We sell camera toys online, mostly as gifts to beginners, and want a small camera quadcopter with prop guards. Buyers fly it in living rooms and gardens and watch live video on a phone. Our returns come from crushed cartons, broken guards and propellers, and craft that drift into a wall on the first flight. A beginner must be able to replace a guard or propeller with a small screwdriver, without opening the body. Changing the battery must need no tools.

The craft must show at dusk which end is the front. Carpet lint and garden grit must not stop it. Nothing should dangle or snag. Our customers already own a USB charging lead for 3.7 V lithium packs, and charging takes place outside the craft.

| Need | Target or limit |
|---|---|
| Yearly volume | 50,000 |
| Size, ready to fly | at most 370 x 370 x 85 mm |
| Mass, ready to fly | aim 130 g, limit 160 g |
| Flight time | 0.11 h (6.6 min) at 19 W average |
| Supply | 3.7 V nominal |
| Lift at half charge | at least 1.3 times its weight |
| Camera | 720p, live to a phone |
| Drift into a flat wall | 0.5 m/s, blades untouched |
| Knock | 5 times its weight on one foot or one propeller hub, from any side |
| Battery change | under 1 minute |
| Standards | EN 71-1 for the toy, UN 38.3 for the battery |
| Factory cost, boxed with controller | about US$20 |

---

**Power decides the rotors**

At the 160 g limit each rotor carries 0.39 N in hover. The ideal power is thrust times induced speed. For a 135 mm propeller the speed is √(0.39 / (2 × 1.2 × 0.0143)) = 3.4 m/s, so four rotors need 5.3 W. For 55 mm propellers, small enough to sit directly on a tiny motor, it is 13 W. If 40 % of the battery's power reaches the air, that is 13 W against 33 W, and only the large propeller fits the 19 W budget.

A large propeller turns slowly and needs torque: I allow 4.5 mN m at 6,500 rpm and 6 mN m at peak. Brushless motors could drive it directly, but each needs a three-phase driver, and the cost aim rules that out. A brushed coreless motor of 8.5 x 20 mm needs one MOSFET and a diode. At 46,000 rpm on 3.7 V it gives 0.77 mN m per ampere, so direct drive would take 5.9 A per motor. It needs a gear stage.

I take module 0.3 with 11 teeth on 58, a ratio of 5.27 at 10.35 mm centres. With 90 % efficiency the motor gives 4.5 / 5.27 / 0.9 = 0.95 mN m at 1.24 A. Through 0.47 ohm that leaves about 38,800 rpm, and 34,300 are needed; the rest is for battery sag. Nine teeth on 60 fit the same centres but need 43,300 rpm, where the motor reaches about 40,300.

The battery is one protected 0.65 Ah cell of 17 g. It holds 2.4 Wh, which is 0.127 h at 19 W, so 0.11 h leaves a reserve.

**Where the arms go**

The rotors stand in a square, 85 mm from the middle in x and y. Neighbouring tips are 35 mm apart, and the blades pass about 5 mm outside the fuselage in plan. Diagonal pairs turn the same way, so yaw can be steered by speed alone.

Arms that point at the centre, at 45 degrees, would enter the fuselage so close together that only some 12 mm of side wall remains between front and rear. At 36 degrees to the cross axis about 50 mm remains, beside most of the 44 mm cell and the 50 mm flight board.

Fuselage, arms and pods are two ABS shells with 1 mm walls, parted on one flat seam 35 mm above the floor. Separate arms would add four structural joints and more tools. At 50,000 a year injection moulding pays, and cost favours pieces that repeat: one guard, one leg and one motor carrier serve all four corners. Eight screws from below close the shells, and one more closes each pod outboard of its rotor.

**A drive that keeps its own centres**

If the shells held motor and shaft directly, the gear centres would depend on two thin mouldings meeting at a seam. Instead a carrier of 30 % glass-filled nylon holds both: a sleeve for the motor and a tube for two oiled bronze bushes, 14.6 mm apart between their middles. It stands on two pegs and two screws in the lower pod.

The 2 mm class shaft is hardened 420 steel, headed from wire. A knock of 8 N at the top of the propeller's hub acts 15.4 mm above the upper bush, where the shaft is flattened to 1.4 mm: 123 N mm on 0.53 mm³ gives about 230 MPa. Even three times that, for the sharp shoulders there, stays below the 1,300 MPa or so at which the hardened steel yields. The acetal wheel is pressed on a knurl, and its hub carries the lift into the lower bush. An acetal collar carries the rotor at rest, with 0.4 mm of end float between the two. Two flats drive the polypropylene propeller and a cross screw holds it, so a buyer can change it. Blade edges are at least 0.7 mm thick, with EN 71-1 in mind.

The pinion is nylon, since unlike plastics wear better together. The pod encloses the gears. Its floor has no vents, as the gear teeth are only 0.7 mm deep and holes of 2.5 mm would admit grit of 2 mm. A hood covers the motor and is open toward the shaft, so air reaches the can.

**Guards**

The rail must lie outside the blades and must not choke them. I set it 5 mm above the blade plane, at 78.7 mm radius, on five posts. The posts clear the tips by 8 mm. The craft then measures 2 × (85 + 78.7 + 1.3) = 330 mm across, which leaves 20 mm of packing on each side of a 370 mm space. An open rail on the three outer posts would save about 3 g per guard, but between the rotors a hand could reach the blades. So the rail is a closed ring, with two posts on the inner side; neighbouring rings stand 10 mm apart. A finger still reaches the blades from above and beneath the ring, so a blade's blow on one is to be tested. Each guard is one nylon moulding on two pegs and a screw, driven from above; its propeller comes off first.

**Battery, boards and leads**

The cell goes in from below, against the roof of a screwed-in tray. An ABS door on two moulded pins closes the bay with a thumb latch; loose screws would fail the battery-change need. A 5 mm foam pad on the door presses the cell up. Its rear stop is also on the door, so nothing obstructs the cell as it is tilted in. The polarised connector comes out with the cell, is parted in the hand and is stowed in a pocket behind it.

The flight board sits above the tray on four silicone grommets, which keep rotor vibration from the gyro. The board's holes fit one way round only. The camera is a bought 720p module, screwed to the nose bezel, with its own Wi-Fi board.

Motor leads leave the top of the can, turn down a duct in the hood and run inside the arm to a plug. A fork on the carrier and slots in the lower shell pinch each pair, which keeps them off the seam while the upper shell closes. Each arm has a small light under a clear cover, green in front and red behind.

A blocked motor would take about 6 A, since the cell, leads and shunt add to its 0.47 ohm, so the controller reads each motor's current. It trims the pulses to 2 A on average, the plugs' rating, and cuts all four motors once the pulses have peaked above 4.5 A for 0.2 s.

**Building and mending it**

Each drive is built on the bench: bushes, wheel on shaft, shaft up through the bushes, collar, then motor with pinion. The lower shell takes the legs from below, then lights, switch, door, tray, boards, camera and drives from above. Each rotor's sense is tried before the upper shell closes. Guards and propellers go on last and come off first. The legs are screwed from inside, so a broken leg means opening the body; I accept that, as the brief asks only for guards and propellers.

**Check against the brief**

- Volume: not shown. The made pieces suit moulding, heading, die-cutting and board assembly at 50,000, but mould cavities and cycle times for 200,000 each of guards, legs and carriers a year are to be worked out.
- Size: met, 330 x 330 x 73.8 mm to the top of the guard rails, against 370 x 370 x 85 mm.
- Mass: aim missed, limit to be weighed. I estimate 155 g: shells, door, tray and bezel 52, guards and legs 29, motors 23, carriers and rotors 19, electronics 11, cell 17, screws 4. Closing the guards takes about 12 g of this. To go from 1 N to 6 N the twelve outer posts, 5.5 g in all, need ∛6 = 1.8 times the depth, which adds 0.8 × 5.5 = 4.4 g. That makes 159 g before mesh and panes against the dust, too close to the limit to call. At 160 g lift is still 215 / 160 = 1.34 times the weight. May the 130 g aim go?
- Flight time and 19 W: to be tested; the cell's energy covers them.
- Supply: met, one 3.7 V cell, charged outside. Whether your customers' USB lead fits it is open: which connector, polarity and charging current has that lead? The plug of the 0.65 Ah pack must match it.
- Lift: to be tested. I estimate 215 g at half charge, 1.39 times the weight as drawn and 1.34 times 160 g, which deeper guard posts would nearly reach.
- Camera: 720p by the module's rating; the live link is to be tested, and so is whether the guard posts nearest the nose show in the picture's upper corners.
- Wall drift: missed. At 0.5 m/s the craft brings ½ × 0.155 × 0.5² = 19 mJ. I estimate that, without help from the inner posts, 1 to 2.3 N on the rail bends a post into the blade, so over 8 mm one guard absorbs 9 mJ at best, and a craft that drifts corner first meets the wall with only one. If a blade then jams, the current cut-off stops the motors. Slim guards save mass and air, and this is their price. It is too high: the outer posts must be deepened, on their outer side, until each guard takes 6 N before it meets the blade. Then ½ × 6 × 8 = 24 mJ covers the 20 mJ that 160 g would bring. Their section has to be worked out and tried within the 5 g left below the mass limit, which mesh and panes must share.
- Knock: to be tested. The shaft holds, and the leg's tenon sees about 12 MPa, but the thin socket walls, the carrier's 1.2 mm spokes and the propeller hub need a trial.
- Battery change: no tools needed; the minute is to be tested.
- Guard and propeller change: met, with the body closed: one screw for a propeller, and one more for the guard beneath it.
- Front and rear at dusk: colours differ; visibility is to be tested.
- Lint and grit: missed. The pod's floor is closed, but the hood's opening and the slots in the arms still admit dust, and grit of 2 mm, while the gear teeth are only 0.7 mm deep. So does a gap in the pod's roof, between shaft tube and motor. That gap must be closed in a way that the carrier's mould allows. The slots, which let the arm lights shine out, need clear panes that follow the arm's curve, and the hood a fine mesh that still lets the motor cool. Motor heat with lint on the mesh, and grit that passes it, are then to be tested.
- Nothing dangling: met, all leads run inside. Snagging: to be tested on cloth, as the switch's lever stands 1.8 mm below the chin. Open rail ends and projecting post tips would catch cloth, so the rail is a ring without ends, and the posts stop about 0.3 mm below its top.
- Standards: to be tested, including whether the toy rules accept a door without a screw.
- Cost: not costed. Brushed motors, single-MOSFET drives, repeated mouldings and the two-part body serve it, but parts, assembly, controller and box must be priced against the US$20 before release.
- Returns: open. The carton isn't designed yet; its cushioning must be worked out, and drops of the boxed and the bare craft must show what guards and propellers survive.

**Guards still too soft, drives still open to dust**

The model that follows keeps the slim guard posts, the gap in the pod's roof and the openings in hood and arms. Stiffness and dust protection hold up its release, and so does the trial of a blade's blow on a finger.

design.py (build123d, millimetres) builds the pieces and their assembly, and ends with product, the parts list, where each made piece names the folder of its shop programs. Its other words: bodies: what moves as one, the first standing still; joins: how the copies of a body hold; joints: a tree, each at 0 in the pose drawn; after: joints that move first; holds_by: the pair that keeps a setting, or hand, or load; lifted: off the floor for this move; stops: copies that meet at the end of a range; couples: gears, screws, belts and cables; cables: drawn only; order: each copy with the way it comes from, and how far; show: about six seconds of the product at work; limbs: a latch, tab or flap that bends as part of its piece; yearly: how many are made in a year; spec: the ratings, loads, sizes and flows of such a product; drives: what moves each axis; balances: it walks, flies, swims or balances. Part 1 of 2:

FILE: design.py
"""Camera quadcopter with propeller guards: four geared coreless drives in a two-part moulded shell."""
import functools
import math
from bisect import bisect
from itertools import accumulate

from build123d import *


# ---- Layout. The nose points to -y. Heights are measured from the seam between the shells.
SEAM = 35  # seam and lens axis above the floor
ROTOR = 85  # rotor axes from the middle, along x and y
SWEEP = 36  # arms to the cross axis
# Each corner: side in x, side in y, turning sense from above (1 is anticlockwise), propeller's angle at rest.
CORNERS = {"front left": (1, -1, -1, -22), "front right": (-1, -1, 1, 38), "rear right": (-1, 1, -1, -35), "rear left": (1, 1, 1, 30)}
UP, DOWN = 1, -1

# ---- Shells. An arm's own x runs outward through its rotor axis.
WALL, DRAFT, SHUT_OFF, RIB = 1.0, 1.0, 3, 1.1
# y, half width, belly, back, fullness above, fullness below
FUSELAGE = [(-68, 10, -9, 8.6, 2.7, 2.2), (-61, 12.6, -11.7, 11.3, 2.7, 2.1), (-52, 15, -13.8, 14.5, 2.6, 2.1), (-35, 17.5, -15.1, 19.5, 2.5, 2.4),
            (-14, 19.5, -15.5, 23.5, 2.5, 2.8), (8, 20.5, -15.5, 25, 2.5, 2.8), (28, 21, -15.5, 23.5, 2.5, 2.8), (46, 20, -15.2, 18.5, 2.5, 2.8),
            (68, 18, -13.5, 15, 2.5, 2.6)]
NOSE, TAIL_DOME = -67.5, 13  # the last row is the foot of a dome this deep, which ends at its y
# x, half width, underside, top
ARM = [(-95, 10.8, -9.2, 10.6), (-78, 9.8, -8.5, 9.6), (-62, 8.6, -7.6, 8.3), (-46, 7.4, -6.7, 6.8), (-30, 6.5, -6, 6), (-15, 6, -5.2, 5.5), (-8, 6, -5.2, 5.5)]
ARM_FULLNESS, ARM_BLEND = 2.1, 3
POD_R, POD_DRAFT = 14, 2
POD = {UP: (8, 1.8), DOWN: (6.2, 2.6)}  # depth from the seam, edge radius
TOWER_R, TOWER_TOP, TOWER_EDGE, TOWER_DRAFT = 5.8, 23.5, 1.3, 3
DUCT_W, DUCT_END = 4.6, -17  # wire duct on the tower's inboard side, at its top
WINDOW_TOP, WINDOW_ANGLE = 21, 60
SLOT_X, SLOT_PITCH, SLOT_W, SLOT_SILL, SLOT_IN = -47, 5.2, 2, 1.8, 4.2  # three light slots
LIP_H, LIP_PLAY = 1.2, 0.15
LIPS_ARM, LIPS_FUSELAGE = (-46, -60), (-14, 8, 60)  # ribs that locate the upper shell

# ---- Screws
SCREW_D, SCREW_L = 1.7, 6
PILOT, CLEAR, BOSS, WELL_BORE, WELL_D, WELL_FLOOR = 1.35, 2.0, 3.6, 3.7, 5.6, 2
ARM_SCREW, ARM_PILOT = -65.5, 7.4  # the pilots are cored up to the skin
BODY_SCREWS = [(sx * 8.4, y) for y in (-50, 54.5) for sx in (1, -1)]
BODY_JOINT, BODY_PILOTS = 6, 12.6  # the body's bosses meet high up, which keeps their core pins short
SMALL_D, SMALL_L = 1.4, 6  # in the pods
SMALL_PILOT, SMALL_CLEAR, SMALL_BOSS, SMALL_WELL_BORE, SMALL_WELL_D = 1.1, 1.7, 3.2, 2.9, 4.7
POD_SCREW_R = 11.7  # closes the pod outboard of the rotor

# ---- Leads in the arms lie below the seam, each pair pinched between a jaw and a rib or boss
MOTOR_LEAD, LIGHT_LEAD, POWER_LEAD, LEAD_PINCH, LEAD_Z = 0.8, 0.6, 1.3, 0.1, -1.2
BULKHEAD_X = -21.5  # a rib across the arm, behind the pod
MOTOR_SLOT, LIGHT_SLOT, POWER_SLOT = (2 * d - LEAD_PINCH for d in (MOTOR_LEAD, LIGHT_LEAD, POWER_LEAD))

# ---- Drive
MODULE, PINION_TEETH, GEAR_TEETH, SHIFT, BACKLASH = 0.3, 11, 58, 0.35, 0.09
CENTRES = MODULE * (PINION_TEETH + GEAR_TEETH) / 2
CORELESS_MOTOR_D = 8.5  # can diameter
CORELESS_MOTOR_L = 20  # can length, without the front bearing's nose
CORELESS_MOTOR_SHAFT = 1.0  # shaft diameter
CORELESS_MOTOR_E = 5  # shaft length from the front face
CORELESS_MOTOR_NOSE = 3.0  # diameter of the front bearing's nose
MOTOR_D, MOTOR_Z = CORELESS_MOTOR_D, 0.7  # the front face looks down
MOTOR_CAP_Z = MOTOR_Z + CORELESS_MOTOR_L - 0.4
MOTOR_STOP_Z = MOTOR_Z + CORELESS_MOTOR_L + 0.3  # two ribs in the tower keep the can from creeping up
PINION_W, PINION_BORE, PINION_MOUTH, PINION_Z = 3.1, 0.94, 1.5, -4
PINION_FLANGE_D, PINION_FLANGE_T = 4.3, 0.8
GEAR_W, GEAR_RIM_R, GEAR_WEB, GEAR_HUB_D, GEAR_HUB_L, GEAR_HUB_UNDER = 2.2, 7.4, 1.0, 4, 3.3, 0.2
GEAR_HOLE_D, GEAR_HOLE_CIRCLE, GEAR_HOLES, GEAR_GATE = 3, 5, 5, 3.8
SHAFT_D, SHAFT_L, SHAFT_HEAD_D, SHAFT_HEAD_H = 1.97, 32.9, 3.2, 0.6
GEAR_SEAT_D, GEAR_SEAT_L, SHAFT_FLATS, FLATS_PLAY = 2.1, 3, 1.4, 0.05
PRESS, MOTOR_PRESS, BUSH_PRESS, LEAD_IN = 0.06, 0.08, 0.04, 0.3  # the presses on the diameter, in moulded bores
BUSH_BORE, BUSH_D, BUSH_L, BUSH_PROUD = 2, 4, 2, 0.3
TUBE_D, TUBE_BORE, TUBE_TOP = 6, 3, 16
SLEEVE_D, SLEEVE_TOP, SLEEVE_FLOOR, SLEEVE_RELIEF, PINION_HOLE = 10.4, 10.7, 1, 0.06, 5.2
FORK_REACH, FORK_T, FORK_TOP = 6.3, 0.9, 3.6  # holds the motor's leads down along the can
RING_R, RING_WALL, RING_H, CARRIER_SPOKE = 12.8, 1.0, 2, (1.4, 1.2)
EYE_R, EYE_D, CARRIER_SCREWS, CARRIER_PEGS, CARRIER_PEG_D = 11.1, 3.3, (45, 225), (135, 315), 1.5
CARRIER_Z, END_FLOAT = MOTOR_Z - SLEEVE_FLOOR, 0.4
SHAFT_Z = CARRIER_Z - END_FLOAT - GEAR_HUB_L
COLLAR_D, COLLAR_L = 4.6, 1.6
COLLAR_Z = TUBE_TOP + BUSH_PROUD  # the shaft's flats end here, in the shoulders on which the collar stops

HUB_D, HUB_FOOT_D, HUB_L, HUB_FLAT, HUB_Z = 5.6, 5, 13.4, 2.3, 18.2
# radius, leading edge ahead of the axis, chord, pitch angle, thickness, thickness at the edges
BLADE = [(1.5, 2.1, 4.2, 10, 1.7, 1.2), (5.5, 2.8, 6, 12, 1.9, 1.0), (13.5, 3.3, 17, 14.5, 1.4, 0.8),
         (64.5, 3, 9.5, 11.5, 0.9, 0.7), (66.8, 2.2, 8, 11.5, 0.85, 0.7), (67.5, 1, 5.5, 11.5, 0.8, 0.7)]
BLADE_Z, CAMBER = 12.6, 0.055
CROSS_D, CROSS_L, CROSS_PILOT, CROSS_HOLE, CROSS_Z = 1.2, 5, 0.95, 1.3, 8.3  # propeller screw

# ---- Guard, from the pod's top
RAIL_R, RAIL_D, RAIL_Z = 78.7, 2.6, 29.5  # a closed ring
TIE_R, TIE_D = 47.5, 2.2
SPOKE_D, SPOKE_Z, SPOKE_START, SPOKE_BEND, SPOKE_LEAN, SPOKE_ANGLE = 2.4, 2.3, 8.5, 14, 5, 53
INNER_ANGLE = 120  # two more posts, which pass beside the hood
PIP_H = 1.0  # the posts end just below the rail's top
FOOT_R, FOOT_ARC = 11.8, 136
RIM_R, RIM_W, RIM_H, RIM_ARC = 11.3, 2.3, 2.5, 260  # leads from the foot to the inner posts
PEG_D, PEG_L, PEG_R, PEG_ANGLE, PEG_PLAY = 2.6, 5.5, 8.2, 27, 0.15
GUARD_SCREW_R, GUARD_FLOOR = 6, 1.4  # one screw, sunk in the foot

# ---- Leg: height above the floor, inboard edge, outboard edge, half thickness
LEG = [(0, -19.5, -15, 1.3), (1.3, -20.6, -14.4, 2), (7, -22.8, -16.3, 2), (14, -26.6, -18.6, 2.05), (21, -32, -20.9, 2.1), (28, -40.5, -23.2, 2.2)]
LEG_H = LEG[-1][0]
TENON_X, TENON_L, TENON_W, TENON_H, TENON_ROUND, TENON_PLAY = -32, 10, 3.5, 5.6, 1.5, 0.16
LEG_GATE_X, LEG_GATE_ROOM = TENON_X - 3, 2.6  # a hole in the mortise's roof takes the gate's scar
LEG_SCREW_X, LEG_SCREW_Z = TENON_X + 1, -0.3  # driven down through the mortise's roof

# ---- Arm lights
LIGHT_X, LIGHT_L, LIGHT_W, LIGHT_SEAT, LIGHT_DEPTH, LIGHT_WALL = -50.5, 12.6, 4.4, -4.4, 2.7, 1.0
LIGHT_FLANGE_L, LIGHT_FLANGE_W, LIGHT_FLANGE_T, LIGHT_PEG_D, LIGHT_PEG_X = 16.6, 6.6, 1.2, 1.4, 6.8
LIGHT_BOARD_ENDS, LIGHT_BOARD_W, LIGHT_BOARD_T, LIGHT_PADS = (-11.4, 9), 6, 0.8, (-9.7, 1.4)

# ---- Camera
BEZEL_L, BEZEL_TAPER = 2.6, 1.5
NECK_W, NECK_H, BEZEL_FLANGE_W, BEZEL_FLANGE_T = 11, 9.6, 15.6, 1.2  # the shells close round this neck
BEZEL_GROOVE, NECK_CRUSH = WALL + 0.2, 0.02
LENS_D, LENS_L, LENS_DISH_D, LENS_EYE_D = 7, 10.2, 9, 4.2
CAMERA_BACK, CAMERA_SCREWS, CAMERA_BOARD = 9.2, 6, (16, 9, 1)  # the module's board behind the nose
CAMERA_BOSS, CRADLE_Y = 3.4, -60  # two cradles under the bezel's bosses set the aim
WIFI, WIFI_AT, WIFI_SCREWS = (22, 17, 1), (0, -31, -7), [(8.5, 0), (-8.5, 0)]

# ---- Power switch under the chin
SLIDE_SWITCH_L = 8.5  # body length along the travel
SLIDE_SWITCH_W = 3.7  # body width
SLIDE_SWITCH_H = 3.5  # body height, along the lever
SLIDE_SWITCH_TURN = 0  # 0: lever up from the board, 90: lever level with the board
SLIDE_SWITCH_MID = 1.75  # height of the body's middle above the board
SLIDE_SWITCH_LEVER = 3  # how far the lever stands out
SLIDE_SWITCH_LEVER_X = 2  # lever size along the travel
SLIDE_SWITCH_LEVER_Y = 1.5  # lever size across
SLIDE_SWITCH_TRAVEL = 2  # travel from one position to the next
SLIDE_SWITCH_WAYS = 2  # positions
SLIDE_SWITCH_PINS = [[-2.5, 0], [0, 0], [2.5, 0]]  # pins' places on the board, x and y
SLIDE_SWITCH_PEGS = []  # x of the frame's solder legs, if it has them
SLIDE_SWITCH_PIN = 0.6  # pin width
SWITCH_Y, SWITCH_Z, SWITCH_PIN_L = -47, -14.6, 3.2
CHIN_W, CHIN_L, CHIN_Z = 8, 13.5, -15.8

# ---- Battery bay and door
CELL, CELL_ROOM = (25, 44, 8.5), 45.2  # an 852542 with its protection board; the bay takes packs of 45 x 9
BAY_HALF, BAY_FRONT, BAY_REAR, BAY_FLOOR, DOOR_GAP = 13.3, -15, 44, -12, 0.3
CELL_Y, CELL_STOP = BAY_FRONT + CELL_ROOM / 2, BAY_FRONT + CELL_ROOM
DOOR_FRONT = BAY_FRONT + 5  # the cell's front end is tucked over the shell's edge
HINGE_Y, HINGE_Z, HINGE_R, HINGE_PIN_D, HINGE_PIN_L, TONGUE_HALF = -17, -16.4, 1.2, 1.8, 2.2, 5
LUG_Z = HINGE_Z - HINGE_PIN_D / 2 - WALL
DOOR_SWING, DOOR_REST_Y, DOOR_REST_D = 177, -38, 3  # the door folds flat onto a stud behind the switch
DOOR_PUSH = 0.6  # degrees past shut, against the foam: the barb rises 0.7 over its ledge
DOOR_RIB_X = 8.1  # the outer two of four ribs
CELL_STOP_Z = -7.5  # the cell's rear stop is on the door, so nothing is in the way while the cell is tilted in
LATCH_HALF, LATCH_T, LATCH_GAP, LATCH_TOP, LATCH_TIP, LATCH_BARB, LEDGE_Z = 5, 1.2, 1.7, 0, -16.2, 1, -13
LATCH_LEAN, LATCH_SWING = 2, 7  # the free leg leans in, to pass the ledge as the door swings
LATCH_Y = BAY_REAR - DOOR_GAP + LATCH_GAP + LATCH_T + LATCH_LEAN  # rear face of the free leg, at the ledge
LATCH_BEND = LATCH_TOP - LATCH_GAP / 2 - LATCH_T
TRAY_Z, TRAY_T, TRAY_SKIRT, TRAY_FRONT, TRAY_REAR = -2.1, 1.2, -10.5, -19.5, 41
TRAY_SCREWS = [(sx * 16.6, y) for y in (-3, 19) for sx in (1, -1)]
FOAM, FOAM_CORNER, FOAM_Z = (6.5, 28, 5), 2, -14.2  # on the door; it holds the cell against the tray's roof
POCKET_HALF, POCKET_TOP, GRIP_Y, GRIP_H = 12.5, 9, 38.1, 2.5  # behind the cell, for the connector and its slack
POWER_PLUG, POWER_SOCKET_L, POWER_PLUG_L, POWER_MOUTH = (6.4, 3.6), 8, 4, (2, 33.4, 5.6)
STOW_L, STOW_H, STOW_PLAY = 9, 6, 0.15  # a rib in the pocket, behind which the connector is stowed

# ---- Flight board and its plugs, in the board's own x and y
BOARD, BOARD_Y, POST_TOP = (32, 50, 1), 5, 3
BOARD_HOLES = [(sx * x, y) for sx in (1, -1) for x, y in ((10.5, 21), (12, -21))]  # they fit one way round only
GROMMET_D, GROMMET_NECK, GROMMET_BORE, GROMMET_LIP, GROMMET_SQUEEZE = 5.6, 4.2, 3, 0.8, 0.3
SPIGOT_TOP = POST_TOP + BOARD[2] + 2 * GROMMET_LIP - GROMMET_SQUEEZE  # the screws stop on spigots that pass through the grommets
BOARD_SCREW_L, BOARD_SCREW_FLANGE, BOARD_SCREW_PITCH = 5, (5, 0.4), 0.6
BOARD_Z = POST_TOP + GROMMET_LIP
MOTOR_SOCKET, LIGHT_SOCKET = (12.6, 14), (13, 7)  # mirrored into each corner
SWITCH_SOCKET, CAMERA_SOCKET = (-4, -22), (3.2, -22)
POWER_PADS, AERIAL_PAD = (2.4, 22.3), (14.2, 1.8)
# JST PH and ZH: pitch, poles, socket length, width, height, plug's height above the socket
HEADERS = {"motor": (2.0, 2, 5.9, 4.5, 6, 2), "light": (1.5, 2, 4.5, 3.5, 4.5, 1.2), "camera": (1.5, 3, 6, 3.5, 4.5, 1.2)}
HEADER_WALL, PLUG_GRIP = 0.5, 0.04  # a plug is held by friction

ON_BASE = (Align.CENTER, Align.CENTER, Align.MIN)
ALONG_Y = Plane.XY.rotated((0, 0, 90))
LEG_PLANE = Plane((0, 0, 0), x_dir=(0, 0, 1), z_dir=(0, 1, 0))
ARMS = [Location((sx * ROTOR, sy * ROTOR, 0), (0, 0, math.degrees(math.atan2(sy * math.sin(math.radians(SWEEP)), sx * math.cos(math.radians(SWEEP))))))
        for sx, sy, _, _ in CORNERS.values()]


# ---------------------------------------------------------------- lofts and drafted features
def tan(degrees):
    return math.tan(math.radians(degrees))


def polar(r, degrees):
    return r * math.cos(math.radians(degrees)), r * math.sin(math.radians(degrees))


def section(x, y0, y1, z0, z1, above, below, side=0, mid=0.0, slope=tan(1.5)):
    """The outline across X at x. Fullness 2 is an ellipse; both halves lean in from mid, for draft."""
    y, half, edges = (y0 + y1) / 2, (y1 - y0) / 2, []
    for high, power in ((z1 - mid, above), (z0 - mid, below)):
        lean = min(slope * abs(high), 0.6 * half)
        turns = [k * math.pi / 400 for k in range(401)]
        rise = [abs(math.sin(t)) ** (2 / power) if 0 < k < 400 else 0 for k, t in enumerate(turns)]
        fine = [Vector(x, y + (half - lean * r) * math.copysign(abs(math.cos(t)) ** (2 / power), math.cos(t)), mid + high * r) for t, r in zip(turns, rise)]
        run = [0, *accumulate((b - a).length for a, b in zip(fine, fine[1:]))]
        spots = [(bisect(run, s := run[-1] * k / 12) - 1, s) for k in range(1, 12)]
        points = [fine[0], *(fine[i] + (fine[i + 1] - fine[i]) * ((s - run[i]) / (run[i + 1] - run[i])) for i, s in spots), fine[-1]]
        ways = [Vector(0, -lean, way * high).normalized() * (run[-1] / 12) for way in (1, -1)]
        edges.append(Edge.make_spline(points, ways, parameters=list(range(13)), scale=False))
    return Wire([edges[side < 0], Edge.make_line((x, y0, mid), (x, y1, mid))] if side else edges)


def even(rows, count):
    """Rows at even steps, on curves that pass through the given ones and never overshoot them."""
    steps = [math.hypot(b[0] - a[0], max(abs(v - u) for u, v in zip(a[1:5], b[1:5]))) for a, b in zip(rows, rows[1:])]
    rates = [[(v - u) / h for u, v in zip(a, b)] for a, b, h in zip(rows, rows[1:], steps)]
    slopes = [rates[0], *([2 * p * q / (p + q) if p * q > 0 else 0 for p, q in zip(a, b)] for a, b in zip(rates, rates[1:])), rates[-1]]
    out = []
    for i in range(count):
        s, k = i * sum(steps) / (count - 1), 0
        while k < len(steps) - 1 and s > steps[k]:
            s, k = s - steps[k], k + 1
        t, h = s / steps[k], steps[k]
        out.append([(1 + 2 * t) * (1 - t) ** 2 * a + t * (1 - t) ** 2 * h * p + t * t * (3 - 2 * t) * b + t * t * (t - 1) * h * q
                    for a, b, p, q in zip(rows[k], rows[k + 1], slopes[k], slopes[k + 1])])
    return out


def laid(rows, inset=0.0, dome=0):
    """The rows moved in by a wall's thickness, with the last end closed by a dome."""
    near = [(rows[max(k - 1, 0)], rows[min(k + 1, len(rows) - 1)]) for k in range(len(rows))]
    rows = [(r[0], *(r[i] + inset * math.hypot(1, (b[i] - a[i]) / (b[0] - a[0])) * (1 if i % 2 else -1) for i in range(1, 5)), *r[5:]) for r, (a, b) in zip(rows, near)]
    if dome:
        x, *sizes, above, below = rows.pop()
        rows += [(x - dome + (dome - inset) * math.sqrt(1 - f * f), *(v * f for v in sizes), above, below) for f in (1, 0.93, 0.8, 0.6, 0.4, 0.2)]
    return even(rows, 28 if dome else 14)


def body(rows, side=0, mid=0.0, at=Plane.XY):
    """A smooth solid along X through rows (x, y0, y1, z0, z1, fullness above, below); side gives one half."""
    near = [(rows[max(k - 1, 0)], rows[min(k + 1, len(rows) - 1)]) for k in range(len(rows))]
    steep = [min(math.hypot(1, max(abs(b[1] - a[1]), abs(b[2] - a[2])) / (b[0] - a[0])), 4) for a, b in near]
    return Solid.make_loft([at * section(*r, side, mid, tan(1.5) * s) for r, s in zip(rows, steep)])


def fuselage_rows(inset):
    return laid([(y, -w, w, *rest) for y, w, *rest in FUSELAGE], inset, TAIL_DOME)


def arm_rows(inset):
    return laid([(x, -w, w, z0, z1, ARM_FULLNESS, ARM_FULLNESS) for x, w, z0, z1 in ARM], inset)


def half_width(rows, x):
    a, b = next((a, b) for a, b in zip(rows, rows[1:]) if a[0] <= x <= b[0])
    return a[2] + (b[2] - a[2]) * (x - a[0]) / (b[0] - a[0])


def drafted(face, root, tip, draft=DRAFT):
    """A face in plan, drawn from the height root to the height tip, narrowing on the way."""
    solid = Solid.extrude(face.translate((0, 0, root)), (0, 0, tip - root))
    sides = [f for f in solid.faces() if abs(f.normal_at().Z) < 0.5]
    return solid.draft(sides, Plane((0, 0, root), z_dir=(0, 0, tip - root)), draft) if draft else solid


def pad(x, y, length, width, root, tip, draft=DRAFT, corner=0.0):
    """A rib, pad or pocket of that size at its root."""
    with BuildSketch() as plan, Locations((x, y)):
        RectangleRounded(length, width, corner) if corner else Rectangle(length, width)
    return drafted(plan.face(), root, tip, draft)


def pin(x, y, d, root, tip, draft=DRAFT):
    """A boss, peg or cored hole of diameter d at its tip."""
    plane, h = Plane((x, y, root), x_dir=(0.6, 0.8, 0), z_dir=(0, 0, tip - root)), abs(tip - root)
    return Solid.make_cone(d / 2 + h * tan(draft), d / 2, h, plane) if draft else Solid.make_cylinder(d / 2, h, plane)


def on_arms(*shapes):
    return [shape.moved(arm) for arm in ARMS for shape in shapes]


def shell_screws():
    """x, y, the height at which the two bosses meet, and that at which the pilot ends."""
    return ([(*tuple((arm * Pos(ARM_SCREW, 0)).position)[:2], 0, ARM_PILOT) for arm in ARMS]
            + [(x, y, BODY_JOINT, BODY_PILOTS) for x, y in BODY_SCREWS])


def mouth(x, d, z, way):
    """The lead-in of a bore that starts at the height z and runs up or down."""
    return Solid.make_cone(d / 2 + LEAD_IN, d / 2 - LEAD_IN, 2 * LEAD_IN, Plane((x, 0, z), z_dir=(0, 0, way)))


# ---------------------------------------------------------------- the skin
def pod(side, inset, mid):
    depth, edge = POD[side]
    with BuildPart() as drum:
        add(pin(0, 0, 2 * (POD_R - inset - (depth - inset) * tan(POD_DRAFT)), mid, side * (depth - inset), POD_DRAFT))
        fillet(drum.faces().sort_by(Axis.Z)[-1 if side == UP else 0].edges(), edge - inset)
    return drum.part


def tower(inset, mid):
    """The hood over the motor, with the wire duct on its back."""
    top = TOWER_TOP - inset
    grow = (top - mid) * tan(TOWER_DRAFT) - inset
    with BuildPart() as duct:
        add(pad((DUCT_END - CENTRES) / 2, 0, -DUCT_END - CENTRES + 2 * grow, DUCT_W + 2 * grow, mid, top - 0.15, TOWER_DRAFT, 3 - inset))
        fillet(duct.faces().sort_by(Axis.Z)[-1].edges(), TOWER_EDGE - inset)
    with BuildPart() as hood:
        add(pin(-CENTRES, 0, 2 * (TOWER_R - inset), mid, top, TOWER_DRAFT))
        fillet(hood.faces().sort_by(Axis.Z)[-1].edges(), TOWER_EDGE - inset)
        add(duct.part)
    return hood.part


@functools.cache
def fuselage(side, inset=0.0):
    mid = -side * 0.3 * inset
    with BuildPart() as half:
        add(body(fuselage_rows(inset), side, mid, ALONG_Y))
        split(bisect_by=Plane((0, NOSE + inset, 0), z_dir=(0, 1, -side * tan(1.5))))
    return half.part


@functools.cache
def skin(side, inset=0.0):
    """All that lies on one side of the seam; with an inset, the room inside it, which reaches a little past the seam."""
    mid = -side * 0.3 * inset
    with BuildPart() as whole:
        add(fuselage(side, inset))
        add(on_arms(body(arm_rows(inset), side, mid)))
        roots = [e for e in whole.edges() if abs((e @ 0.5).Z) > 1 and 20 < abs((e @ 0.5).Y) < 55 and abs((e @ 0.5).X) < 25]
        fillet(roots, ARM_BLEND + inset)
        add(on_arms(pod(side, inset, mid)))
        if side == UP:
            add(on_arms(tower(inset, mid)))
    return whole.part


def nose_notch(side):
    return pad(0, NOSE, NECK_W + 0.7, 4 * WALL, -side * 0.3, side * (NECK_H / 2 - NECK_CRUSH), SHUT_OFF)


# ---------------------------------------------------------------- upper shell
def tower_window():
    """The opening toward the rotor shaft, through which the motor shows."""
    reach = 2 * TOWER_R
    with BuildSketch() as wedge, Locations((-CENTRES, 0)):
        Polygon((0, 0), polar(reach, -WINDOW_ANGLE), (reach, 0), polar(reach, WINDOW_ANGLE), align=None)
    with BuildPart() as window:
        add(drafted(wedge.face(), WALL, WINDOW_TOP, SHUT_OFF))
        add(pin(-CENTRES, 0, 2 * TOWER_R + 0.6, WALL, WINDOW_TOP, SHUT_OFF), mode=Mode.INTERSECT)
    return window.part


def light_slots():
    return [pad(SLOT_X + k * SLOT_PITCH, sx * sy * (SLOT_IN + 3.3), SLOT_W + 0.8, 7.6, 11, SLOT_SILL, SHUT_OFF).moved(arm)
            for arm, (sx, sy, _, _) in zip(ARMS, CORNERS.values()) for k in (-1, 0, 1)]


def pod_boss(r, width, root, tip):
    """A boss round the radius r, joined to the pod's wall."""
    inner = r - width / 2
    return pad((inner + POD_R + 1) / 2, 0, POD_R + 1 - inner, width, root, tip, 0.5, width / 2 - 0.2)


@functools.cache
def make_upper_shell():
    top = POD[UP][0]
    sockets = [polar(PEG_R, a) for a in (PEG_ANGLE, -PEG_ANGLE)]
    with BuildPart() as inside:
        add([pin(x, y, BOSS, 20, joint, 0.75) for x, y, joint, _ in shell_screws()])
        add(on_arms(pod_boss(POD_SCREW_R, SMALL_BOSS, top, 0), *[pin(x, y, PEG_D + 2 * WALL, top, top - PEG_L) for x, y in sockets]))
        add(on_arms(pin(GUARD_SCREW_R, 0, BOSS, top, top - PEG_L), pad(GUARD_SCREW_R + 0.6, 0, 2.6, 5, top, top - PEG_L)))
        add(on_arms(*[pad(-CENTRES, s * (MOTOR_D / 2 + 0.2), RIB, 2.4, TOWER_TOP, MOTOR_STOP_Z) for s in (1, -1)]))
        add(skin(UP, WALL / 2), mode=Mode.INTERSECT)
    with BuildPart() as shell:
        add(skin(UP))
        add(skin(UP, WALL), mode=Mode.SUBTRACT)
        add(inside.part)
        add([pin(x, y, PILOT - 0.1, joint - 1, end, 0.6) for x, y, joint, end in shell_screws()], mode=Mode.SUBTRACT)
        add(on_arms(pin(POD_SCREW_R, 0, SMALL_PILOT - 0.05, -1, top - 1.3, 0.5)), mode=Mode.SUBTRACT)
        add(on_arms(tower_window()), mode=Mode.SUBTRACT)
        tube_way = pad(-3, 0, TUBE_D + 6.3, TUBE_D + 0.3, top - 2, top + 1, 0, TUBE_D / 2)
        add(on_arms(tube_way, pin(GUARD_SCREW_R, 0, PILOT, 0, top + 1, 0), *[pin(x, y, PEG_D, 0, top + 1, 0) for x, y in sockets]), mode=Mode.SUBTRACT)
        add([*light_slots(), nose_notch(UP)], mode=Mode.SUBTRACT)
    return shell.part


# ---------------------------------------------------------------- lower shell
def screw_wells():
    return ([pin(x, y, WELL_BORE, -20, joint - WELL_FLOOR, 0.75) for x, y, joint, _ in shell_screws()]
            + on_arms(pin(POD_SCREW_R, 0, SMALL_WELL_BORE, -8, -WELL_FLOOR, 0.75)))


def tenon(root, play=0.0):
    """A leg's tenon or, with play, its mortise. Only the outboard end is round, so a leg goes in one way."""
    with BuildSketch() as plan, Locations((TENON_X, 0)):
        Rectangle(TENON_L + play, TENON_W + play)
        fillet(plan.vertices().group_by(Axis.X)[-1], TENON_ROUND + play / 2)
    return drafted(plan.face(), root, root + TENON_H, 0.6)


def mortises():
    return on_arms(tenon(LEG_H - SEAM, TENON_PLAY))


def lead_jaw(x, side, slot):
    """A rib on the arm's wall that leaves a slot beside a boss."""
    with BuildPart() as jaw:
        add(pad(x, side * (WELL_D / 2 + slot + 3), RIB + 0.1, 6, LEG_H - SEAM, -0.2, 0.5))
        chamfer(jaw.faces().sort_by(Axis.Z)[-1].edges().sort_by(Axis.Y)[0 if side > 0 else -1], LEAD_IN)
    return jaw.part


def carrier_peg():
    with BuildPart() as peg:
        add(pin(EYE_R, 0, CARRIER_PEG_D, CARRIER_Z, CARRIER_Z + RING_H + 0.6, 0.5))
        chamfer(peg.faces().sort_by(Axis.Z)[-1].edges(), LEAD_IN)
    return peg.part


def around(shape, angles):
    return [shape.rotate(Axis.Z, a) for a in angles]


def camera_cradle(side):
    with BuildPart() as cradle:
        add(pad(side * (CAMERA_SCREWS + 3.5), CRADLE_Y, 10, RIB + 0.1, -13, -0.6, 0.5))
        with Locations((side * CAMERA_SCREWS, CRADLE_Y, 0)):
            Cylinder(CAMERA_BOSS / 2, 2 * RIB, rotation=(90, 0, 0), mode=Mode.SUBTRACT)
    return cradle.part


def switch_pocket():
    return pad(0, SWITCH_Y, SLIDE_SWITCH_W + 0.4, SLIDE_SWITCH_L + 0.4, SWITCH_Z + 6, SWITCH_Z)


def lip_places():
    """Where each locating rib meets the wall, its own y pointing into the room."""
    def pair(rows, x):
        return [Location((x, s * half_width(rows, x), 0), (0, 0, 90 + 90 * s)) for s in (1, -1)]
    return ([arm * at for arm in ARMS for x in LIPS_ARM for at in pair(arm_rows(WALL), x)]
            + [ALONG_Y.location * at for y in LIPS_FUSELAGE for at in pair(fuselage_rows(WALL), y)])


def lip():
    with BuildPart() as tab:
        with BuildSketch(Plane.YZ):
            Polygon((LIP_PLAY + 0.1, -0.5), (1.7, -0.5), (1.7, LIP_H), (0.7, LIP_H), (LIP_PLAY + 0.1, 0.2), align=None)
        extrude(amount=0.45, both=True)
    return tab.part


@functools.cache
def make_lower_shell():
    seat, floor = LEG_H - SEAM, -POD[DOWN][0]
    lug_x = TONGUE_HALF + DOOR_GAP + (HINGE_PIN_L + WALL) / 2
    wifi_posts = [(WIFI_AT[0] + x, WIFI_AT[1] + y) for x, y in WIFI_SCREWS]
    with BuildPart() as inside:
        add([pin(x, y, WELL_D, -20, joint, 0.75) for x, y, joint, _ in shell_screws()])
        # in each pod: the boss of its screw and the carrier's four seats
        add(on_arms(pin(POD_SCREW_R, 0, SMALL_WELL_D, floor, 0, 0.75), *around(pod_boss(EYE_R, SMALL_BOSS, floor, CARRIER_Z), CARRIER_SCREWS),
                    *around(pod_boss(EYE_R, CARRIER_PEG_D + 0.6, floor, CARRIER_Z), CARRIER_PEGS)))
        # in each arm: the block round the leg's mortise, the light's seat and the jaws for the leads
        add(on_arms(pad(TENON_X, 0, TENON_L + 2.3, WELL_D + 0.2, seat, LEG_SCREW_Z, corner=1), pad(TENON_X, 0, RIB - 0.1, 14, seat, LEAD_Z - 1, 0.5),
                    pad(LIGHT_X, 0, LIGHT_FLANGE_L, LIGHT_FLANGE_W + 0.4, -9, LIGHT_SEAT, corner=1.5)))
        add(on_arms(pad(BULKHEAD_X, WELL_D / 2 - 5, RIB + 0.1, 10.1, seat, -0.2, 0.5)))
        add(on_arms(*[lead_jaw(x, 1, MOTOR_SLOT) for x in (BULKHEAD_X, TENON_X, ARM_SCREW)], lead_jaw(ARM_SCREW, -1, LIGHT_SLOT)))
        add([camera_cradle(s) for s in (1, -1)])
        add([pad(0, 0.5, RIB + 0.1, 3, -16, -0.3, 0.5).moved(at) for at in lip_places()])
        add([pin(x, y, BOSS, -16, TRAY_Z, 0.5) for x, y in TRAY_SCREWS])
        add([pad(x + math.copysign(3, x), y, 5, RIB + 0.2, -16, TRAY_Z - 0.5, 0.5) for x, y in TRAY_SCREWS])
        add([pin(x, y, BOSS, -16, WIFI_AT[2]) for x, y in wifi_posts])
        add(pad(0, SWITCH_Y, SLIDE_SWITCH_W + 2.4, SLIDE_SWITCH_L + 2.4, -16, SWITCH_Z + SLIDE_SWITCH_H, corner=0.8))
        add([pad(s * DOOR_RIB_X, DOOR_FRONT - 3, RIB + 0.1, 5.6, -16, BAY_FLOOR) for s in (1, -1)])  # under the cell's front end
        add(pad(0, LATCH_Y + 1, 2 * LATCH_HALF + 2, 2.6, -16, LEDGE_Z))
        add(skin(DOWN, WALL / 2), mode=Mode.INTERSECT)
    with BuildPart() as outer:
        add(skin(DOWN))
        add(on_arms(pad(TENON_X, 0, 18.6, 5.8, -3.5, seat, 3, 2.7)))  # seats of the legs
        add(pad(0, SWITCH_Y, CHIN_W + 1.2, CHIN_L + 1.2, -11.5, CHIN_Z, 12, 3.5))  # chin, round the switch
        add([pad(s * lug_x, HINGE_Y, HINGE_PIN_L + WALL + 0.2, HINGE_PIN_D + 2.4, -14, LUG_Z, corner=0.4) for s in (1, -1)])  # lugs of the door's hinge
        add(pin(0, DOOR_REST_Y, DOOR_REST_D, -14.2, LUG_Z, 12))  # the door's rest, which also takes the sprue
    with BuildPart() as shell:
        add(outer.part)
        add(skin(DOWN, WALL), mode=Mode.SUBTRACT)
        add(inside.part)
        add([lip().moved(at) for at in lip_places()])
        add([pin(x, y, WELL_D, 0, BODY_JOINT, 0.75) for x, y in BODY_SCREWS])
        add(on_arms(*around(carrier_peg(), CARRIER_PEGS)))
        add(screw_wells(), mode=Mode.SUBTRACT)
        add([pin(x, y, CLEAR, joint - WELL_FLOOR - 1, joint + 1, 0) for x, y, joint, _ in shell_screws()], mode=Mode.SUBTRACT)
        add(on_arms(pin(POD_SCREW_R, 0, SMALL_CLEAR, -WELL_FLOOR - 1, 1, 0), *[pin(x, 0, d, LEG_SCREW_Z - 2, 1, 0) for x, d in ((LEG_SCREW_X, CLEAR), (LEG_GATE_X, LEG_GATE_ROOM))],
                    *around(pin(EYE_R, 0, SMALL_PILOT - 0.05, 0, floor + 1.2, 0.5), CARRIER_SCREWS)), mode=Mode.SUBTRACT)
        add(on_arms(pin(-CENTRES, 0, SLEEVE_D + 0.8, 1, CARRIER_Z - 0.6)), mode=Mode.SUBTRACT)  # room for the sleeve in the arm's mouth
        add([pin(x, y, PILOT, 0, TRAY_Z - SCREW_L, 0) for x, y in TRAY_SCREWS], mode=Mode.SUBTRACT)
        add([pin(x, y, PILOT, 0, WIFI_AT[2] - SCREW_L + 0.4, 0) for x, y in wifi_posts], mode=Mode.SUBTRACT)
        add(on_arms(pad(LIGHT_X, 0, LIGHT_L + 0.2, LIGHT_W + 0.2, -9, -3, 0, 1.6)), mode=Mode.SUBTRACT)
        add([*mortises(), switch_pocket(), nose_notch(DOWN)], mode=Mode.SUBTRACT)
        add(pad(0, SWITCH_Y, SLIDE_SWITCH_LEVER_Y + 0.8, SLIDE_SWITCH_LEVER_X + SLIDE_SWITCH_TRAVEL + 1, CHIN_Z - 1, SWITCH_Z + 1, 0), mode=Mode.SUBTRACT)
        # the door's opening, its two notches and the saddles of its pins
        add(pad(0, (DOOR_FRONT + BAY_REAR) / 2, 2 * BAY_HALF, BAY_REAR - DOOR_FRONT, -17, -10, 0, 2), mode=Mode.SUBTRACT)
        front = HINGE_Y - HINGE_R - DOOR_GAP
        add(pad(0, (front + DOOR_FRONT + 1) / 2, 2 * (TONGUE_HALF + DOOR_GAP), DOOR_FRONT + 1 - front, -17, -10, 0), mode=Mode.SUBTRACT)
        add(pad(0, LATCH_Y + 0.15 - 3, 2 * (LATCH_HALF + DOOR_GAP), 6, -17, -10, 0), mode=Mode.SUBTRACT)
        with BuildSketch(Plane.YZ), Locations((HINGE_Y, HINGE_Z + 1.5)):
            SlotCenterToCenter(3, HINGE_PIN_D + 0.2, rotation=90)
        extrude(amount=TONGUE_HALF + HINGE_PIN_L + DOOR_GAP, both=True, mode=Mode.SUBTRACT)
    return shell.part


# ---------------------------------------------------------------- battery bay
def latch_profile():
    """The U-shaped spring at the door's end, with its barb and thumb tab, in y and z."""
    root, lean = BAY_REAR - DOOR_GAP - LATCH_T, 0.15
    near, far, foot = root + lean, LATCH_Y - LATCH_LEAN, LATCH_Y + 0.05
    middle, r = (near + far) / 2, (far - near) / 2
    with BuildSketch(Plane.YZ) as profile:
        with BuildLine():
            Polyline((near, LATCH_BEND), (root, -14.8), (root + LATCH_T, -14.8), (near + LATCH_T, LATCH_BEND))
            ThreePointArc((near + LATCH_T, LATCH_BEND), (middle, LATCH_BEND + r - LATCH_T), (far - LATCH_T, LATCH_BEND))
            Polyline((far - LATCH_T, LATCH_BEND), (LATCH_Y - LATCH_T, LEDGE_Z), (foot - LATCH_T, LATCH_TIP), (LATCH_Y - 0.05, LATCH_TIP), (LATCH_Y, LEDGE_Z),
                     (LATCH_Y + LATCH_BARB, LEDGE_Z), (LATCH_Y + LATCH_BARB, LEDGE_Z + 0.4), (LATCH_Y - 0.45, LEDGE_Z + 2.6), (far, LATCH_BEND))
            ThreePointArc((far, LATCH_BEND), (middle, LATCH_BEND + r), (near, LATCH_BEND))
        make_face()
    return profile.sketch


def cell_stop():
    with BuildPart() as stop:
        add(pad(0, CELL_STOP + RIB / 2, 2 * DOOR_RIB_X, RIB, -16, CELL_STOP_Z, 0.5))
        chamfer(stop.faces().sort_by(Axis.Z)[-1].edges().sort_by(Axis.Y)[0], 0.5)
    return stop.part


@functools.cache
def make_battery_door():
    front, rear = DOOR_FRONT + 0.45, BAY_REAR - DOOR_GAP
    with BuildPart() as ribs:
        starts = {k * DOOR_RIB_X / 2: HINGE_Y + 0.2 if abs(k) < 2 else front + 0.5 for k in (-2, -1, 1, 2)}
        add([pad(x, (start + rear - 1) / 2, RIB + 0.1, rear - 1 - start, -16, BAY_FLOOR) for x, start in starts.items()])
        add(pad(0, CELL_Y, DOOR_RIB_X, FOAM[1] + 1, -16, FOAM_Z))  # flat land for the foam
        add(cell_stop())
        add(fuselage(DOWN, WALL / 2), mode=Mode.INTERSECT)
    with BuildPart() as door:
        with BuildSketch(Plane.XY.offset(-17)):
            with Locations((0, (front + rear) / 2)):
                RectangleRounded(2 * (BAY_HALF - DOOR_GAP), rear - front, 1.8)
            with Locations((0, HINGE_Y)):
                Rectangle(2 * TONGUE_HALF, front + 2 - HINGE_Y, align=(Align.CENTER, Align.MIN))
        extrude(amount=7)
        add(fuselage(DOWN), mode=Mode.INTERSECT)
        add(fuselage(DOWN, WALL), mode=Mode.SUBTRACT)
        add(ribs.part)
        # knuckle and hinge pins
        with BuildSketch(Plane.YZ), Locations((HINGE_Y, HINGE_Z)):
            Circle(HINGE_R)
            Rectangle(HINGE_R, HINGE_R + 0.4, align=(Align.MIN, Align.MIN))
        extrude(amount=TONGUE_HALF, both=True)
        with Locations((0, HINGE_Y, HINGE_Z)):
            Cylinder(HINGE_PIN_D / 2, 2 * (TONGUE_HALF + HINGE_PIN_L), rotation=(0, 90, 0))
        add(latch_spring())
    return door.part


def latch_spring():
    with BuildPart() as spring:
        extrude(latch_profile(), amount=LATCH_HALF, both=True)
        add(latch_width(), mode=Mode.INTERSECT)
        # a fin on the free leg meets the door's end before the spring is overbent
        with BuildSketch(Plane.YZ):
            inner = LATCH_Y - LATCH_LEAN - LATCH_T
            Polygon((inner + 0.02, LATCH_BEND), (inner + 0.16, LATCH_TIP), (LATCH_Y - 0.6, LATCH_TIP), (LATCH_Y - 0.6, LEDGE_Z), (inner + 0.6, LATCH_BEND), align=None)
        extrude(amount=WALL / 2, both=True)
    return spring.part


def latch_width():
    """The spring narrows above its barb."""
    with BuildPart() as width:
        add([pad(0, LATCH_Y - 2, 2 * LATCH_HALF, 14, LEDGE_Z, tip, draft) for tip, draft in ((LATCH_TOP + 1, 3), (LATCH_TIP - 1, 1))])
    return width.part


def lead_pocket():
    """The mated connector is tucked in here. The craft's lead comes through a slot that pinches it, where it is also glued."""
    front, rear = CELL_STOP + RIB, TRAY_REAR - RIB
    rib = pad(0, POWER_MOUTH[1] + (POWER_PLUG[1] + RIB) / 2 + STOW_PLAY, STOW_L, RIB, POCKET_TOP, POCKET_TOP - STOW_H, 0.5)
    return [pad(0, (front + rear) / 2, 2 * POCKET_HALF, rear - front, TRAY_Z, POCKET_TOP, 0.5, 0.5) - rib,
            pad(0, GRIP_Y, POWER_SLOT + 0.1, POWER_LEAD + 0.1, POCKET_TOP, POCKET_TOP + WALL + GRIP_H, 0.75, 0.3)]


def board_post():
    """A cross of ribs carries the grommet, and the post runs on through it as the screw's stop."""
    top = TRAY_Z + TRAY_T
    with BuildPart() as post:
        add(pin(0, 0, GROMMET_BORE - 0.05, top, SPIGOT_TOP, 0.5))
        chamfer(post.faces().sort_by(Axis.Z)[-1].edges(), 0.2)
        add(around(pad(0, 0, GROMMET_D, RIB + 0.1, top, POST_TOP), (45, -45)))
        add(pin(0, 0, PILOT - 0.1, SPIGOT_TOP, top, 0.6), mode=Mode.SUBTRACT)
    return post.part


def make_battery_tray():
    top, length = TRAY_Z + TRAY_T, TRAY_REAR - BAY_FRONT + RIB
    middle, half = TRAY_REAR - length / 2, BAY_HALF + RIB
    door_stop = BAY_FLOOR + (TRAY_REAR - HINGE_Y) * tan(DOOR_PUSH)
    with BuildPart() as tray:
        with BuildSketch(Plane.XY.offset(TRAY_Z)):
            with Locations((0, (TRAY_FRONT + TRAY_REAR) / 2)):
                RectangleRounded(2 * half + 0.3, TRAY_REAR - TRAY_FRONT + 0.3, 0.3)
            with Locations(*[(x - math.copysign(1.5, x), y) for x, y in TRAY_SCREWS]):
                SlotCenterToCenter(3, BOSS + 0.45)
            with Locations(*TRAY_SCREWS):
                Circle(CLEAR / 2, mode=Mode.SUBTRACT)
            with Locations((0, CELL_Y)), GridLocations(0, 30, 1, 2):
                RectangleRounded(14, 3, 1, mode=Mode.SUBTRACT)  # air to the cell
        extrude(amount=TRAY_T)
        add(pad(0, (CELL_STOP + TRAY_REAR) / 2, 2 * (POCKET_HALF + RIB), TRAY_REAR - CELL_STOP, top, POCKET_TOP + WALL, 0.5, 1.5))
        add(pad(0, GRIP_Y, POWER_SLOT + 2.2, POWER_LEAD + 2.2, POCKET_TOP + WALL, POCKET_TOP + WALL + GRIP_H, corner=1))
        add(lead_pocket(), mode=Mode.SUBTRACT)
        # skirt, the fingers over the hinge pins and the door's stops
        add([pad(s * (half - RIB / 2), middle, RIB + 0.1, length, TRAY_Z, TRAY_SKIRT, 0.5) for s in (1, -1)])
        add(pad(0, BAY_FRONT - RIB / 2, 2 * half - 1, RIB + 0.1, TRAY_Z, TRAY_SKIRT, 0.5))
        add(pad(0, TRAY_REAR - RIB / 2, 2 * half - 1, RIB, TRAY_Z, TRAY_SKIRT, 0.5))
        for x in (TONGUE_HALF + 1.4, -TONGUE_HALF - 1.4):
            add(pad(x, (TRAY_FRONT + BAY_FRONT) / 2 - 0.1, RIB + 0.6, BAY_FRONT - TRAY_FRONT - 0.6, TRAY_Z, BAY_FLOOR - 1, 0.5))
            add(pad(x, HINGE_Y, RIB + 0.35, HINGE_PIN_D - 0.2, BAY_FLOOR - 1, HINGE_Z + HINGE_PIN_D / 2 + 0.2))
        add([pad(s * DOOR_RIB_X, TRAY_REAR - RIB / 2, 4, RIB, TRAY_Z, door_stop, 0.5) for s in (1, -1)])
        with Locations(*[(x, y + BOARD_Y) for x, y in BOARD_HOLES]):
            add(board_post())
    return tray.part


def make_foam_pad():
    with BuildPart() as foam:
        with BuildSketch():
            RectangleRounded(FOAM[0], FOAM[1], FOAM_CORNER)
        extrude(amount=FOAM[2])
    return foam.part


# ---------------------------------------------------------------- camera bezel: its own z points out of the nose
def make_bezel():
    _, half, belly, back, above, below = FUSELAGE[0]
    facing = Plane((0, 0, 0), x_dir=(0, 0, 1), z_dir=(0, 1, 0))
    flange = -BEZEL_GROOVE
    with BuildPart() as bezel:
        rings = [facing * section(z, -half - 0.2 + cut, half + 0.2 - cut, belly - 0.1 + cut, back + 0.1 - cut, above, below)
                 for z, cut in ((0, 0), (0.5 * BEZEL_L, 0.27 * BEZEL_TAPER), (BEZEL_L, BEZEL_TAPER))]
        add(Solid.make_loft(rings))
        with BuildSketch():
            RectangleRounded(NECK_W, NECK_H, 1)
        extrude(amount=flange)
        with BuildSketch(Plane.XY.offset(flange)):
            RectangleRounded(BEZEL_FLANGE_W, NECK_H, 3.5)
        extrude(amount=-BEZEL_FLANGE_T)
        add([pin(s * CAMERA_SCREWS, 0, CAMERA_BOSS, flange - BEZEL_FLANGE_T, -CAMERA_BACK, 0.5) for s in (1, -1)])
        add([pin(s * CAMERA_SCREWS, 0, PILOT, -CAMERA_BACK, -CAMERA_BACK + SCREW_L, 0) for s in (1, -1)], mode=Mode.SUBTRACT)
        # bore for the lens barrel, the eye and the dish round it
        add(pin(0, 0, LENS_D + 0.3, flange - BEZEL_FLANGE_T, LENS_L - CAMERA_BACK + 0.1), mode=Mode.SUBTRACT)
        with Locations((0, 0, BEZEL_L)):
            Cone(LENS_DISH_D / 2 - 1, LENS_DISH_D / 2, 0.4, align=(Align.CENTER, Align.CENTER, Align.MAX), mode=Mode.SUBTRACT)
            Hole(LENS_EYE_D / 2)
    return bezel.part


# ---------------------------------------------------------------- drive
def motor_seat():
    """The room for an 8.5 x 20 can: a closed, drafted bore with four straight ribs that grip it. Glue fills the gaps between them."""
    rib_top = SLEEVE_TOP - 0.6
    with BuildPart() as ribs:
        with BuildSketch(Plane.XY.offset(MOTOR_Z)), Locations((-CENTRES, 0)):
            with PolarLocations(MOTOR_D / 2, 4, 45):
                Rectangle(1, 1.2)
            Circle((MOTOR_D - MOTOR_PRESS) / 2, mode=Mode.SUBTRACT)
        extrude(amount=rib_top - MOTOR_Z)
        add(mouth(-CENTRES, MOTOR_D - MOTOR_PRESS, rib_top, DOWN), mode=Mode.SUBTRACT)
    with BuildPart() as seat:
        add(pin(-CENTRES, 0, MOTOR_D + SLEEVE_RELIEF, TUBE_TOP, MOTOR_Z, 0.6))
        add(ribs.part, mode=Mode.SUBTRACT)
    return seat.part


def make_carrier():
    """It stands on two pegs and two screws in the lower pod; its ring leads the upper pod on."""
    top, eyes = CARRIER_Z + RING_H, CARRIER_SCREWS + CARRIER_PEGS
    with BuildPart() as carrier:
        with BuildSketch(Plane.XY.offset(CARRIER_Z)):
            Circle(RING_R)
            Circle(RING_R - RING_WALL, mode=Mode.SUBTRACT)
            with Locations((-RING_R, 0)):
                Rectangle(6, MOTOR_D + 0.4, mode=Mode.SUBTRACT)
            with Locations((RING_R, 0)):
                Rectangle(6, SMALL_WELL_D + 0.8, mode=Mode.SUBTRACT)  # gap for the pod's screw boss
            with Locations(*[polar(EYE_R, a) for a in eyes]):
                Circle(EYE_D / 2)
        extrude(amount=RING_H)
        with BuildSketch(Plane.XZ):
            Polygon((RING_R - LEAD_IN - 0.1, top + 0.1), (RING_R + 0.1, top + 0.1), (RING_R + 0.1, top - LEAD_IN - 0.1), align=None)
        revolve(mode=Mode.SUBTRACT)
        with BuildSketch(Plane.XY.offset(CARRIER_Z)), PolarLocations(0, len(eyes), eyes[0]):
            Rectangle(EYE_R, CARRIER_SPOKE[0], align=(Align.MIN, Align.CENTER))
        extrude(amount=CARRIER_SPOKE[1])
        add([pin(*polar(EYE_R, a), SMALL_CLEAR, CARRIER_Z, top, 0) for a in eyes], mode=Mode.SUBTRACT)
        add(pin(0, 0, TUBE_D - 0.3, CARRIER_Z, TUBE_TOP, 0.6))
        add(pin(-CENTRES, 0, SLEEVE_D, CARRIER_Z, SLEEVE_TOP, 0.6))
        add(pad(-4, 0, 4, 1.6, CARRIER_Z, SLEEVE_TOP + 2, 0.75))  # web between tube and sleeve
        add([pad(1 - CENTRES - FORK_REACH, s * (MOTOR_SLOT + FORK_T) / 2, 2, FORK_T, CARRIER_Z, FORK_TOP, 0.5) for s in (1, -1)])
        add(pad(1 - CENTRES - FORK_REACH, 0, 2, MOTOR_SLOT + FORK_T, CARRIER_Z, CARRIER_Z + CARRIER_SPOKE[1], 0.5))  # the fork's root takes the gate
        add(motor_seat(), mode=Mode.SUBTRACT)
        with Locations((-CENTRES, 0, SLEEVE_TOP)):
            Hole(PINION_HOLE / 2)
        # seats for two bushes 2 x 4 x 2; the lower one lies flush with the tube's end
        add(pin(0, 0, TUBE_BORE, CARRIER_Z, TUBE_TOP, 0.6), mode=Mode.SUBTRACT)
        add([pin(0, 0, BUSH_D - BUSH_PRESS, CARRIER_Z, CARRIER_Z + BUSH_L, 0), mouth(0, BUSH_D - BUSH_PRESS, CARRIER_Z, UP)], mode=Mode.SUBTRACT)
        add([pin(0, 0, BUSH_D - BUSH_PRESS, COLLAR_Z - BUSH_L, TUBE_TOP, 0), mouth(0, BUSH_D - BUSH_PRESS, TUBE_TOP, DOWN)], mode=Mode.SUBTRACT)
    return carrier.part


def teeth(count, shift, thinning=0.0):
    """An involute gear's outline, 20 degrees, with a tooth on +x."""
    pitch = MODULE * count / 2
    base, root, tip = pitch * math.cos(math.radians(20)), pitch + MODULE * (shift - 1.25), pitch + MODULE * (shift + 1)
    involute = lambda r: math.degrees(math.sqrt(r * r / base ** 2 - 1) - math.acos(base / r))
    thick = math.degrees((MODULE * (math.pi / 2 + 2 * shift * tan(20)) - thinning) / (2 * pitch)) + involute(pitch)
    start = max(base, root)
    flank = [(r, thick - involute(r)) for r in (start, (start + tip) / 2, tip)]
    with BuildSketch() as outline:
        with BuildLine():
            for k in range(count):
                turn = 360 / count * k
                for s in (1, -1):
                    ThreePointArc(*[polar(r, turn + s * a) for r, a in flank])
                    if root < start:
                        Line(polar(root, turn + s * flank[0][1]), polar(start, turn + s * flank[0][1]))
                ThreePointArc(*[polar(tip, turn + s * flank[-1][1]) for s in (-1, 0, 1)])
                ThreePointArc(polar(root, turn + flank[0][1]), polar(root, turn + 180 / count), polar(root, turn + 360 / count - flank[0][1]))
        make_face()
    return outline.sketch

def make_main_gear():
    with BuildPart() as gear:
        with BuildSketch(Plane.XY.offset(GEAR_HUB_UNDER)):
            add(teeth(GEAR_TEETH, -SHIFT, BACKLASH))
            Circle(GEAR_RIM_R, mode=Mode.SUBTRACT)
        extrude(amount=GEAR_W)
        with BuildSketch(Plane.XY.offset(GEAR_HUB_UNDER + (GEAR_W - GEAR_WEB) / 2)):
            Circle(GEAR_RIM_R)
            with PolarLocations(GEAR_HOLE_CIRCLE, GEAR_HOLES, 36):
                Circle(GEAR_HOLE_D / 2, mode=Mode.SUBTRACT)
        extrude(amount=GEAR_WEB)
        add(pin(GEAR_GATE, 0, 1.5, GEAR_HUB_UNDER + GEAR_W / 2, 0, 5))  # pad for the gate
        Cylinder(GEAR_HUB_D / 2, GEAR_HUB_L, align=ON_BASE)
        chamfer(gear.faces().sort_by(Axis.Z)[-1].edges(), 0.3)
        Hole((GEAR_SEAT_D - PRESS) / 2)
        add(mouth(0, GEAR_SEAT_D - PRESS, 0, UP), mode=Mode.SUBTRACT)
    return gear.part


def make_pinion():
    with BuildPart() as pinion:
        extrude(teeth(PINION_TEETH, SHIFT), amount=PINION_W)
        with Locations((0, 0, PINION_W)):
            Cylinder(PINION_FLANGE_D / 2, PINION_FLANGE_T, align=ON_BASE)  # shroud, which ties the teeth together
        with Locations((0, 0, PINION_W + PINION_FLANGE_T)):
            CounterSinkHole(PINION_BORE / 2, PINION_MOUTH / 2, counter_sink_angle=90)
    return pinion.part


def make_rotor_shaft():
    """Headed from wire and knurled for the gear; hardened and ground where it runs. Two flats turn collar and propeller, and line up the cross hole."""
    with BuildPart() as shaft:
        with BuildSketch(Plane.XZ):
            Polygon(*shaft_profile(), align=None)
        revolve()
        with Locations(*[(0, s * (SHAFT_FLATS + SHAFT_D) / 2, COLLAR_Z - SHAFT_Z) for s in (1, -1)]):
            Box(SHAFT_D, SHAFT_D, SHAFT_L, align=ON_BASE, mode=Mode.SUBTRACT)
        with Locations((0, 0, HUB_Z + CROSS_Z - SHAFT_Z)):
            Cylinder(CROSS_HOLE / 2, 2 * SHAFT_D, rotation=(90, 0, 0), mode=Mode.SUBTRACT)
    return shaft.part


def shaft_profile(stock=0.0):
    r, seat, head = SHAFT_D / 2 + stock, GEAR_SEAT_D / 2, SHAFT_HEAD_D / 2
    return [(0, -SHAFT_HEAD_H), (head - 0.2, -SHAFT_HEAD_H), (head, 0.2 - SHAFT_HEAD_H), (head, 0), (seat, 0), (seat, GEAR_SEAT_L), (r, GEAR_HUB_L),
            (r, SHAFT_L - 0.8), (SHAFT_FLATS / 2 - 0.2, SHAFT_L), (0, SHAFT_L)]


def flatted_bore(d, depth):
    """A bore for the shaft's flatted end."""
    with BuildPart() as bore:
        with BuildSketch():
            Circle(d / 2)
            Rectangle(2 * d, SHAFT_FLATS + FLATS_PLAY, mode=Mode.INTERSECT)
        extrude(amount=depth)
    return bore.part


def make_collar():
    with BuildPart() as collar:
        Cylinder(COLLAR_D / 2, COLLAR_L, align=ON_BASE)
        chamfer(collar.edges().filter_by(GeomType.CIRCLE), 0.3)
        add(flatted_bore(SHAFT_D - PRESS, COLLAR_L), mode=Mode.SUBTRACT)
    return collar.part


def hub_bore():
    """Its floor seats on the shaft's tip, which brings the screw's pilot level with the cross hole."""
    return flatted_bore(SHAFT_D + FLATS_PLAY, SHAFT_Z + SHAFT_L - HUB_Z)


def blade_stations(hand):
    """From tip to tip: trailing edge, middle and leading edge of the camber line in the order of y, with half the thickness at each."""
    stations = []
    for end in (-1, 1):
        for r, lead, chord, pitch, thick, edge in BLADE[::end]:
            run, drop = polar(chord, pitch)
            line = [(lead - run, BLADE_Z - drop, edge), (lead - run / 2, BLADE_Z - drop / 2 + CAMBER * chord, thick), (lead, BLADE_Z, edge)]
            stations.append([(Vector(end * r, end * hand * y, z), Vector(0, 0, t / 2)) for y, z, t in line[::end * hand]])
    return stations


def propeller(hand):
    with BuildPart() as prop:
        with BuildSketch(Plane.XZ):
            Polygon((0, 0), (HUB_FOOT_D / 2, 0), (HUB_D / 2, HUB_L - 2.6), (HUB_D / 2, HUB_L - 0.2), (HUB_D / 2 - 0.6, HUB_L + 0.1), (0, HUB_L + 0.1), align=None)
        revolve()
        with BuildSketch(Plane.YZ):  # flat under the screw's head
            lean = tan(0.6)
            Polygon((HUB_FLAT - CROSS_Z * lean, 0), (HUB_D, 0), (HUB_D, CROSS_Z + 2), (HUB_FLAT + 1.4 * lean, CROSS_Z + 1.4), align=None)
        extrude(amount=HUB_D, both=True, mode=Mode.SUBTRACT)
        sections = []
        for line in blade_stations(hand):
            upper, lower = [p + t for p, t in line], [p - t for p, t in line]
            sections.append(Wire([Edge.make_three_point_arc(*upper), Edge.make_line(upper[2], lower[2]), Edge.make_three_point_arc(*lower[::-1]), Edge.make_line(lower[0], upper[0])]))
        add(Solid.make_loft(sections, ruled=True))
        add(hub_bore(), mode=Mode.SUBTRACT)
        Cone(SHAFT_D / 2 + 0.3, SHAFT_FLATS / 2 - 0.1, 0.7, align=ON_BASE, mode=Mode.SUBTRACT)
        with Locations((0, 0, CROSS_Z)):
            Cylinder(CROSS_PILOT / 2, 2 * HUB_D, rotation=(90, 0, 0), mode=Mode.SUBTRACT)
    return prop.part


def make_propeller_anticlockwise():
    return propeller(1)


def make_propeller_clockwise():
    return propeller(-1)


# ---------------------------------------------------------------- guard and leg
def spoke_line():
    """Start, knee and top of a spoke's centre line, in radius and height. The post meets the rail on its inner side."""
    top = RAIL_R - RAIL_D / 2
    return [(SPOKE_START, SPOKE_Z), (top - (RAIL_Z - SPOKE_Z) * tan(SPOKE_LEAN), SPOKE_Z), (top, RAIL_Z)]
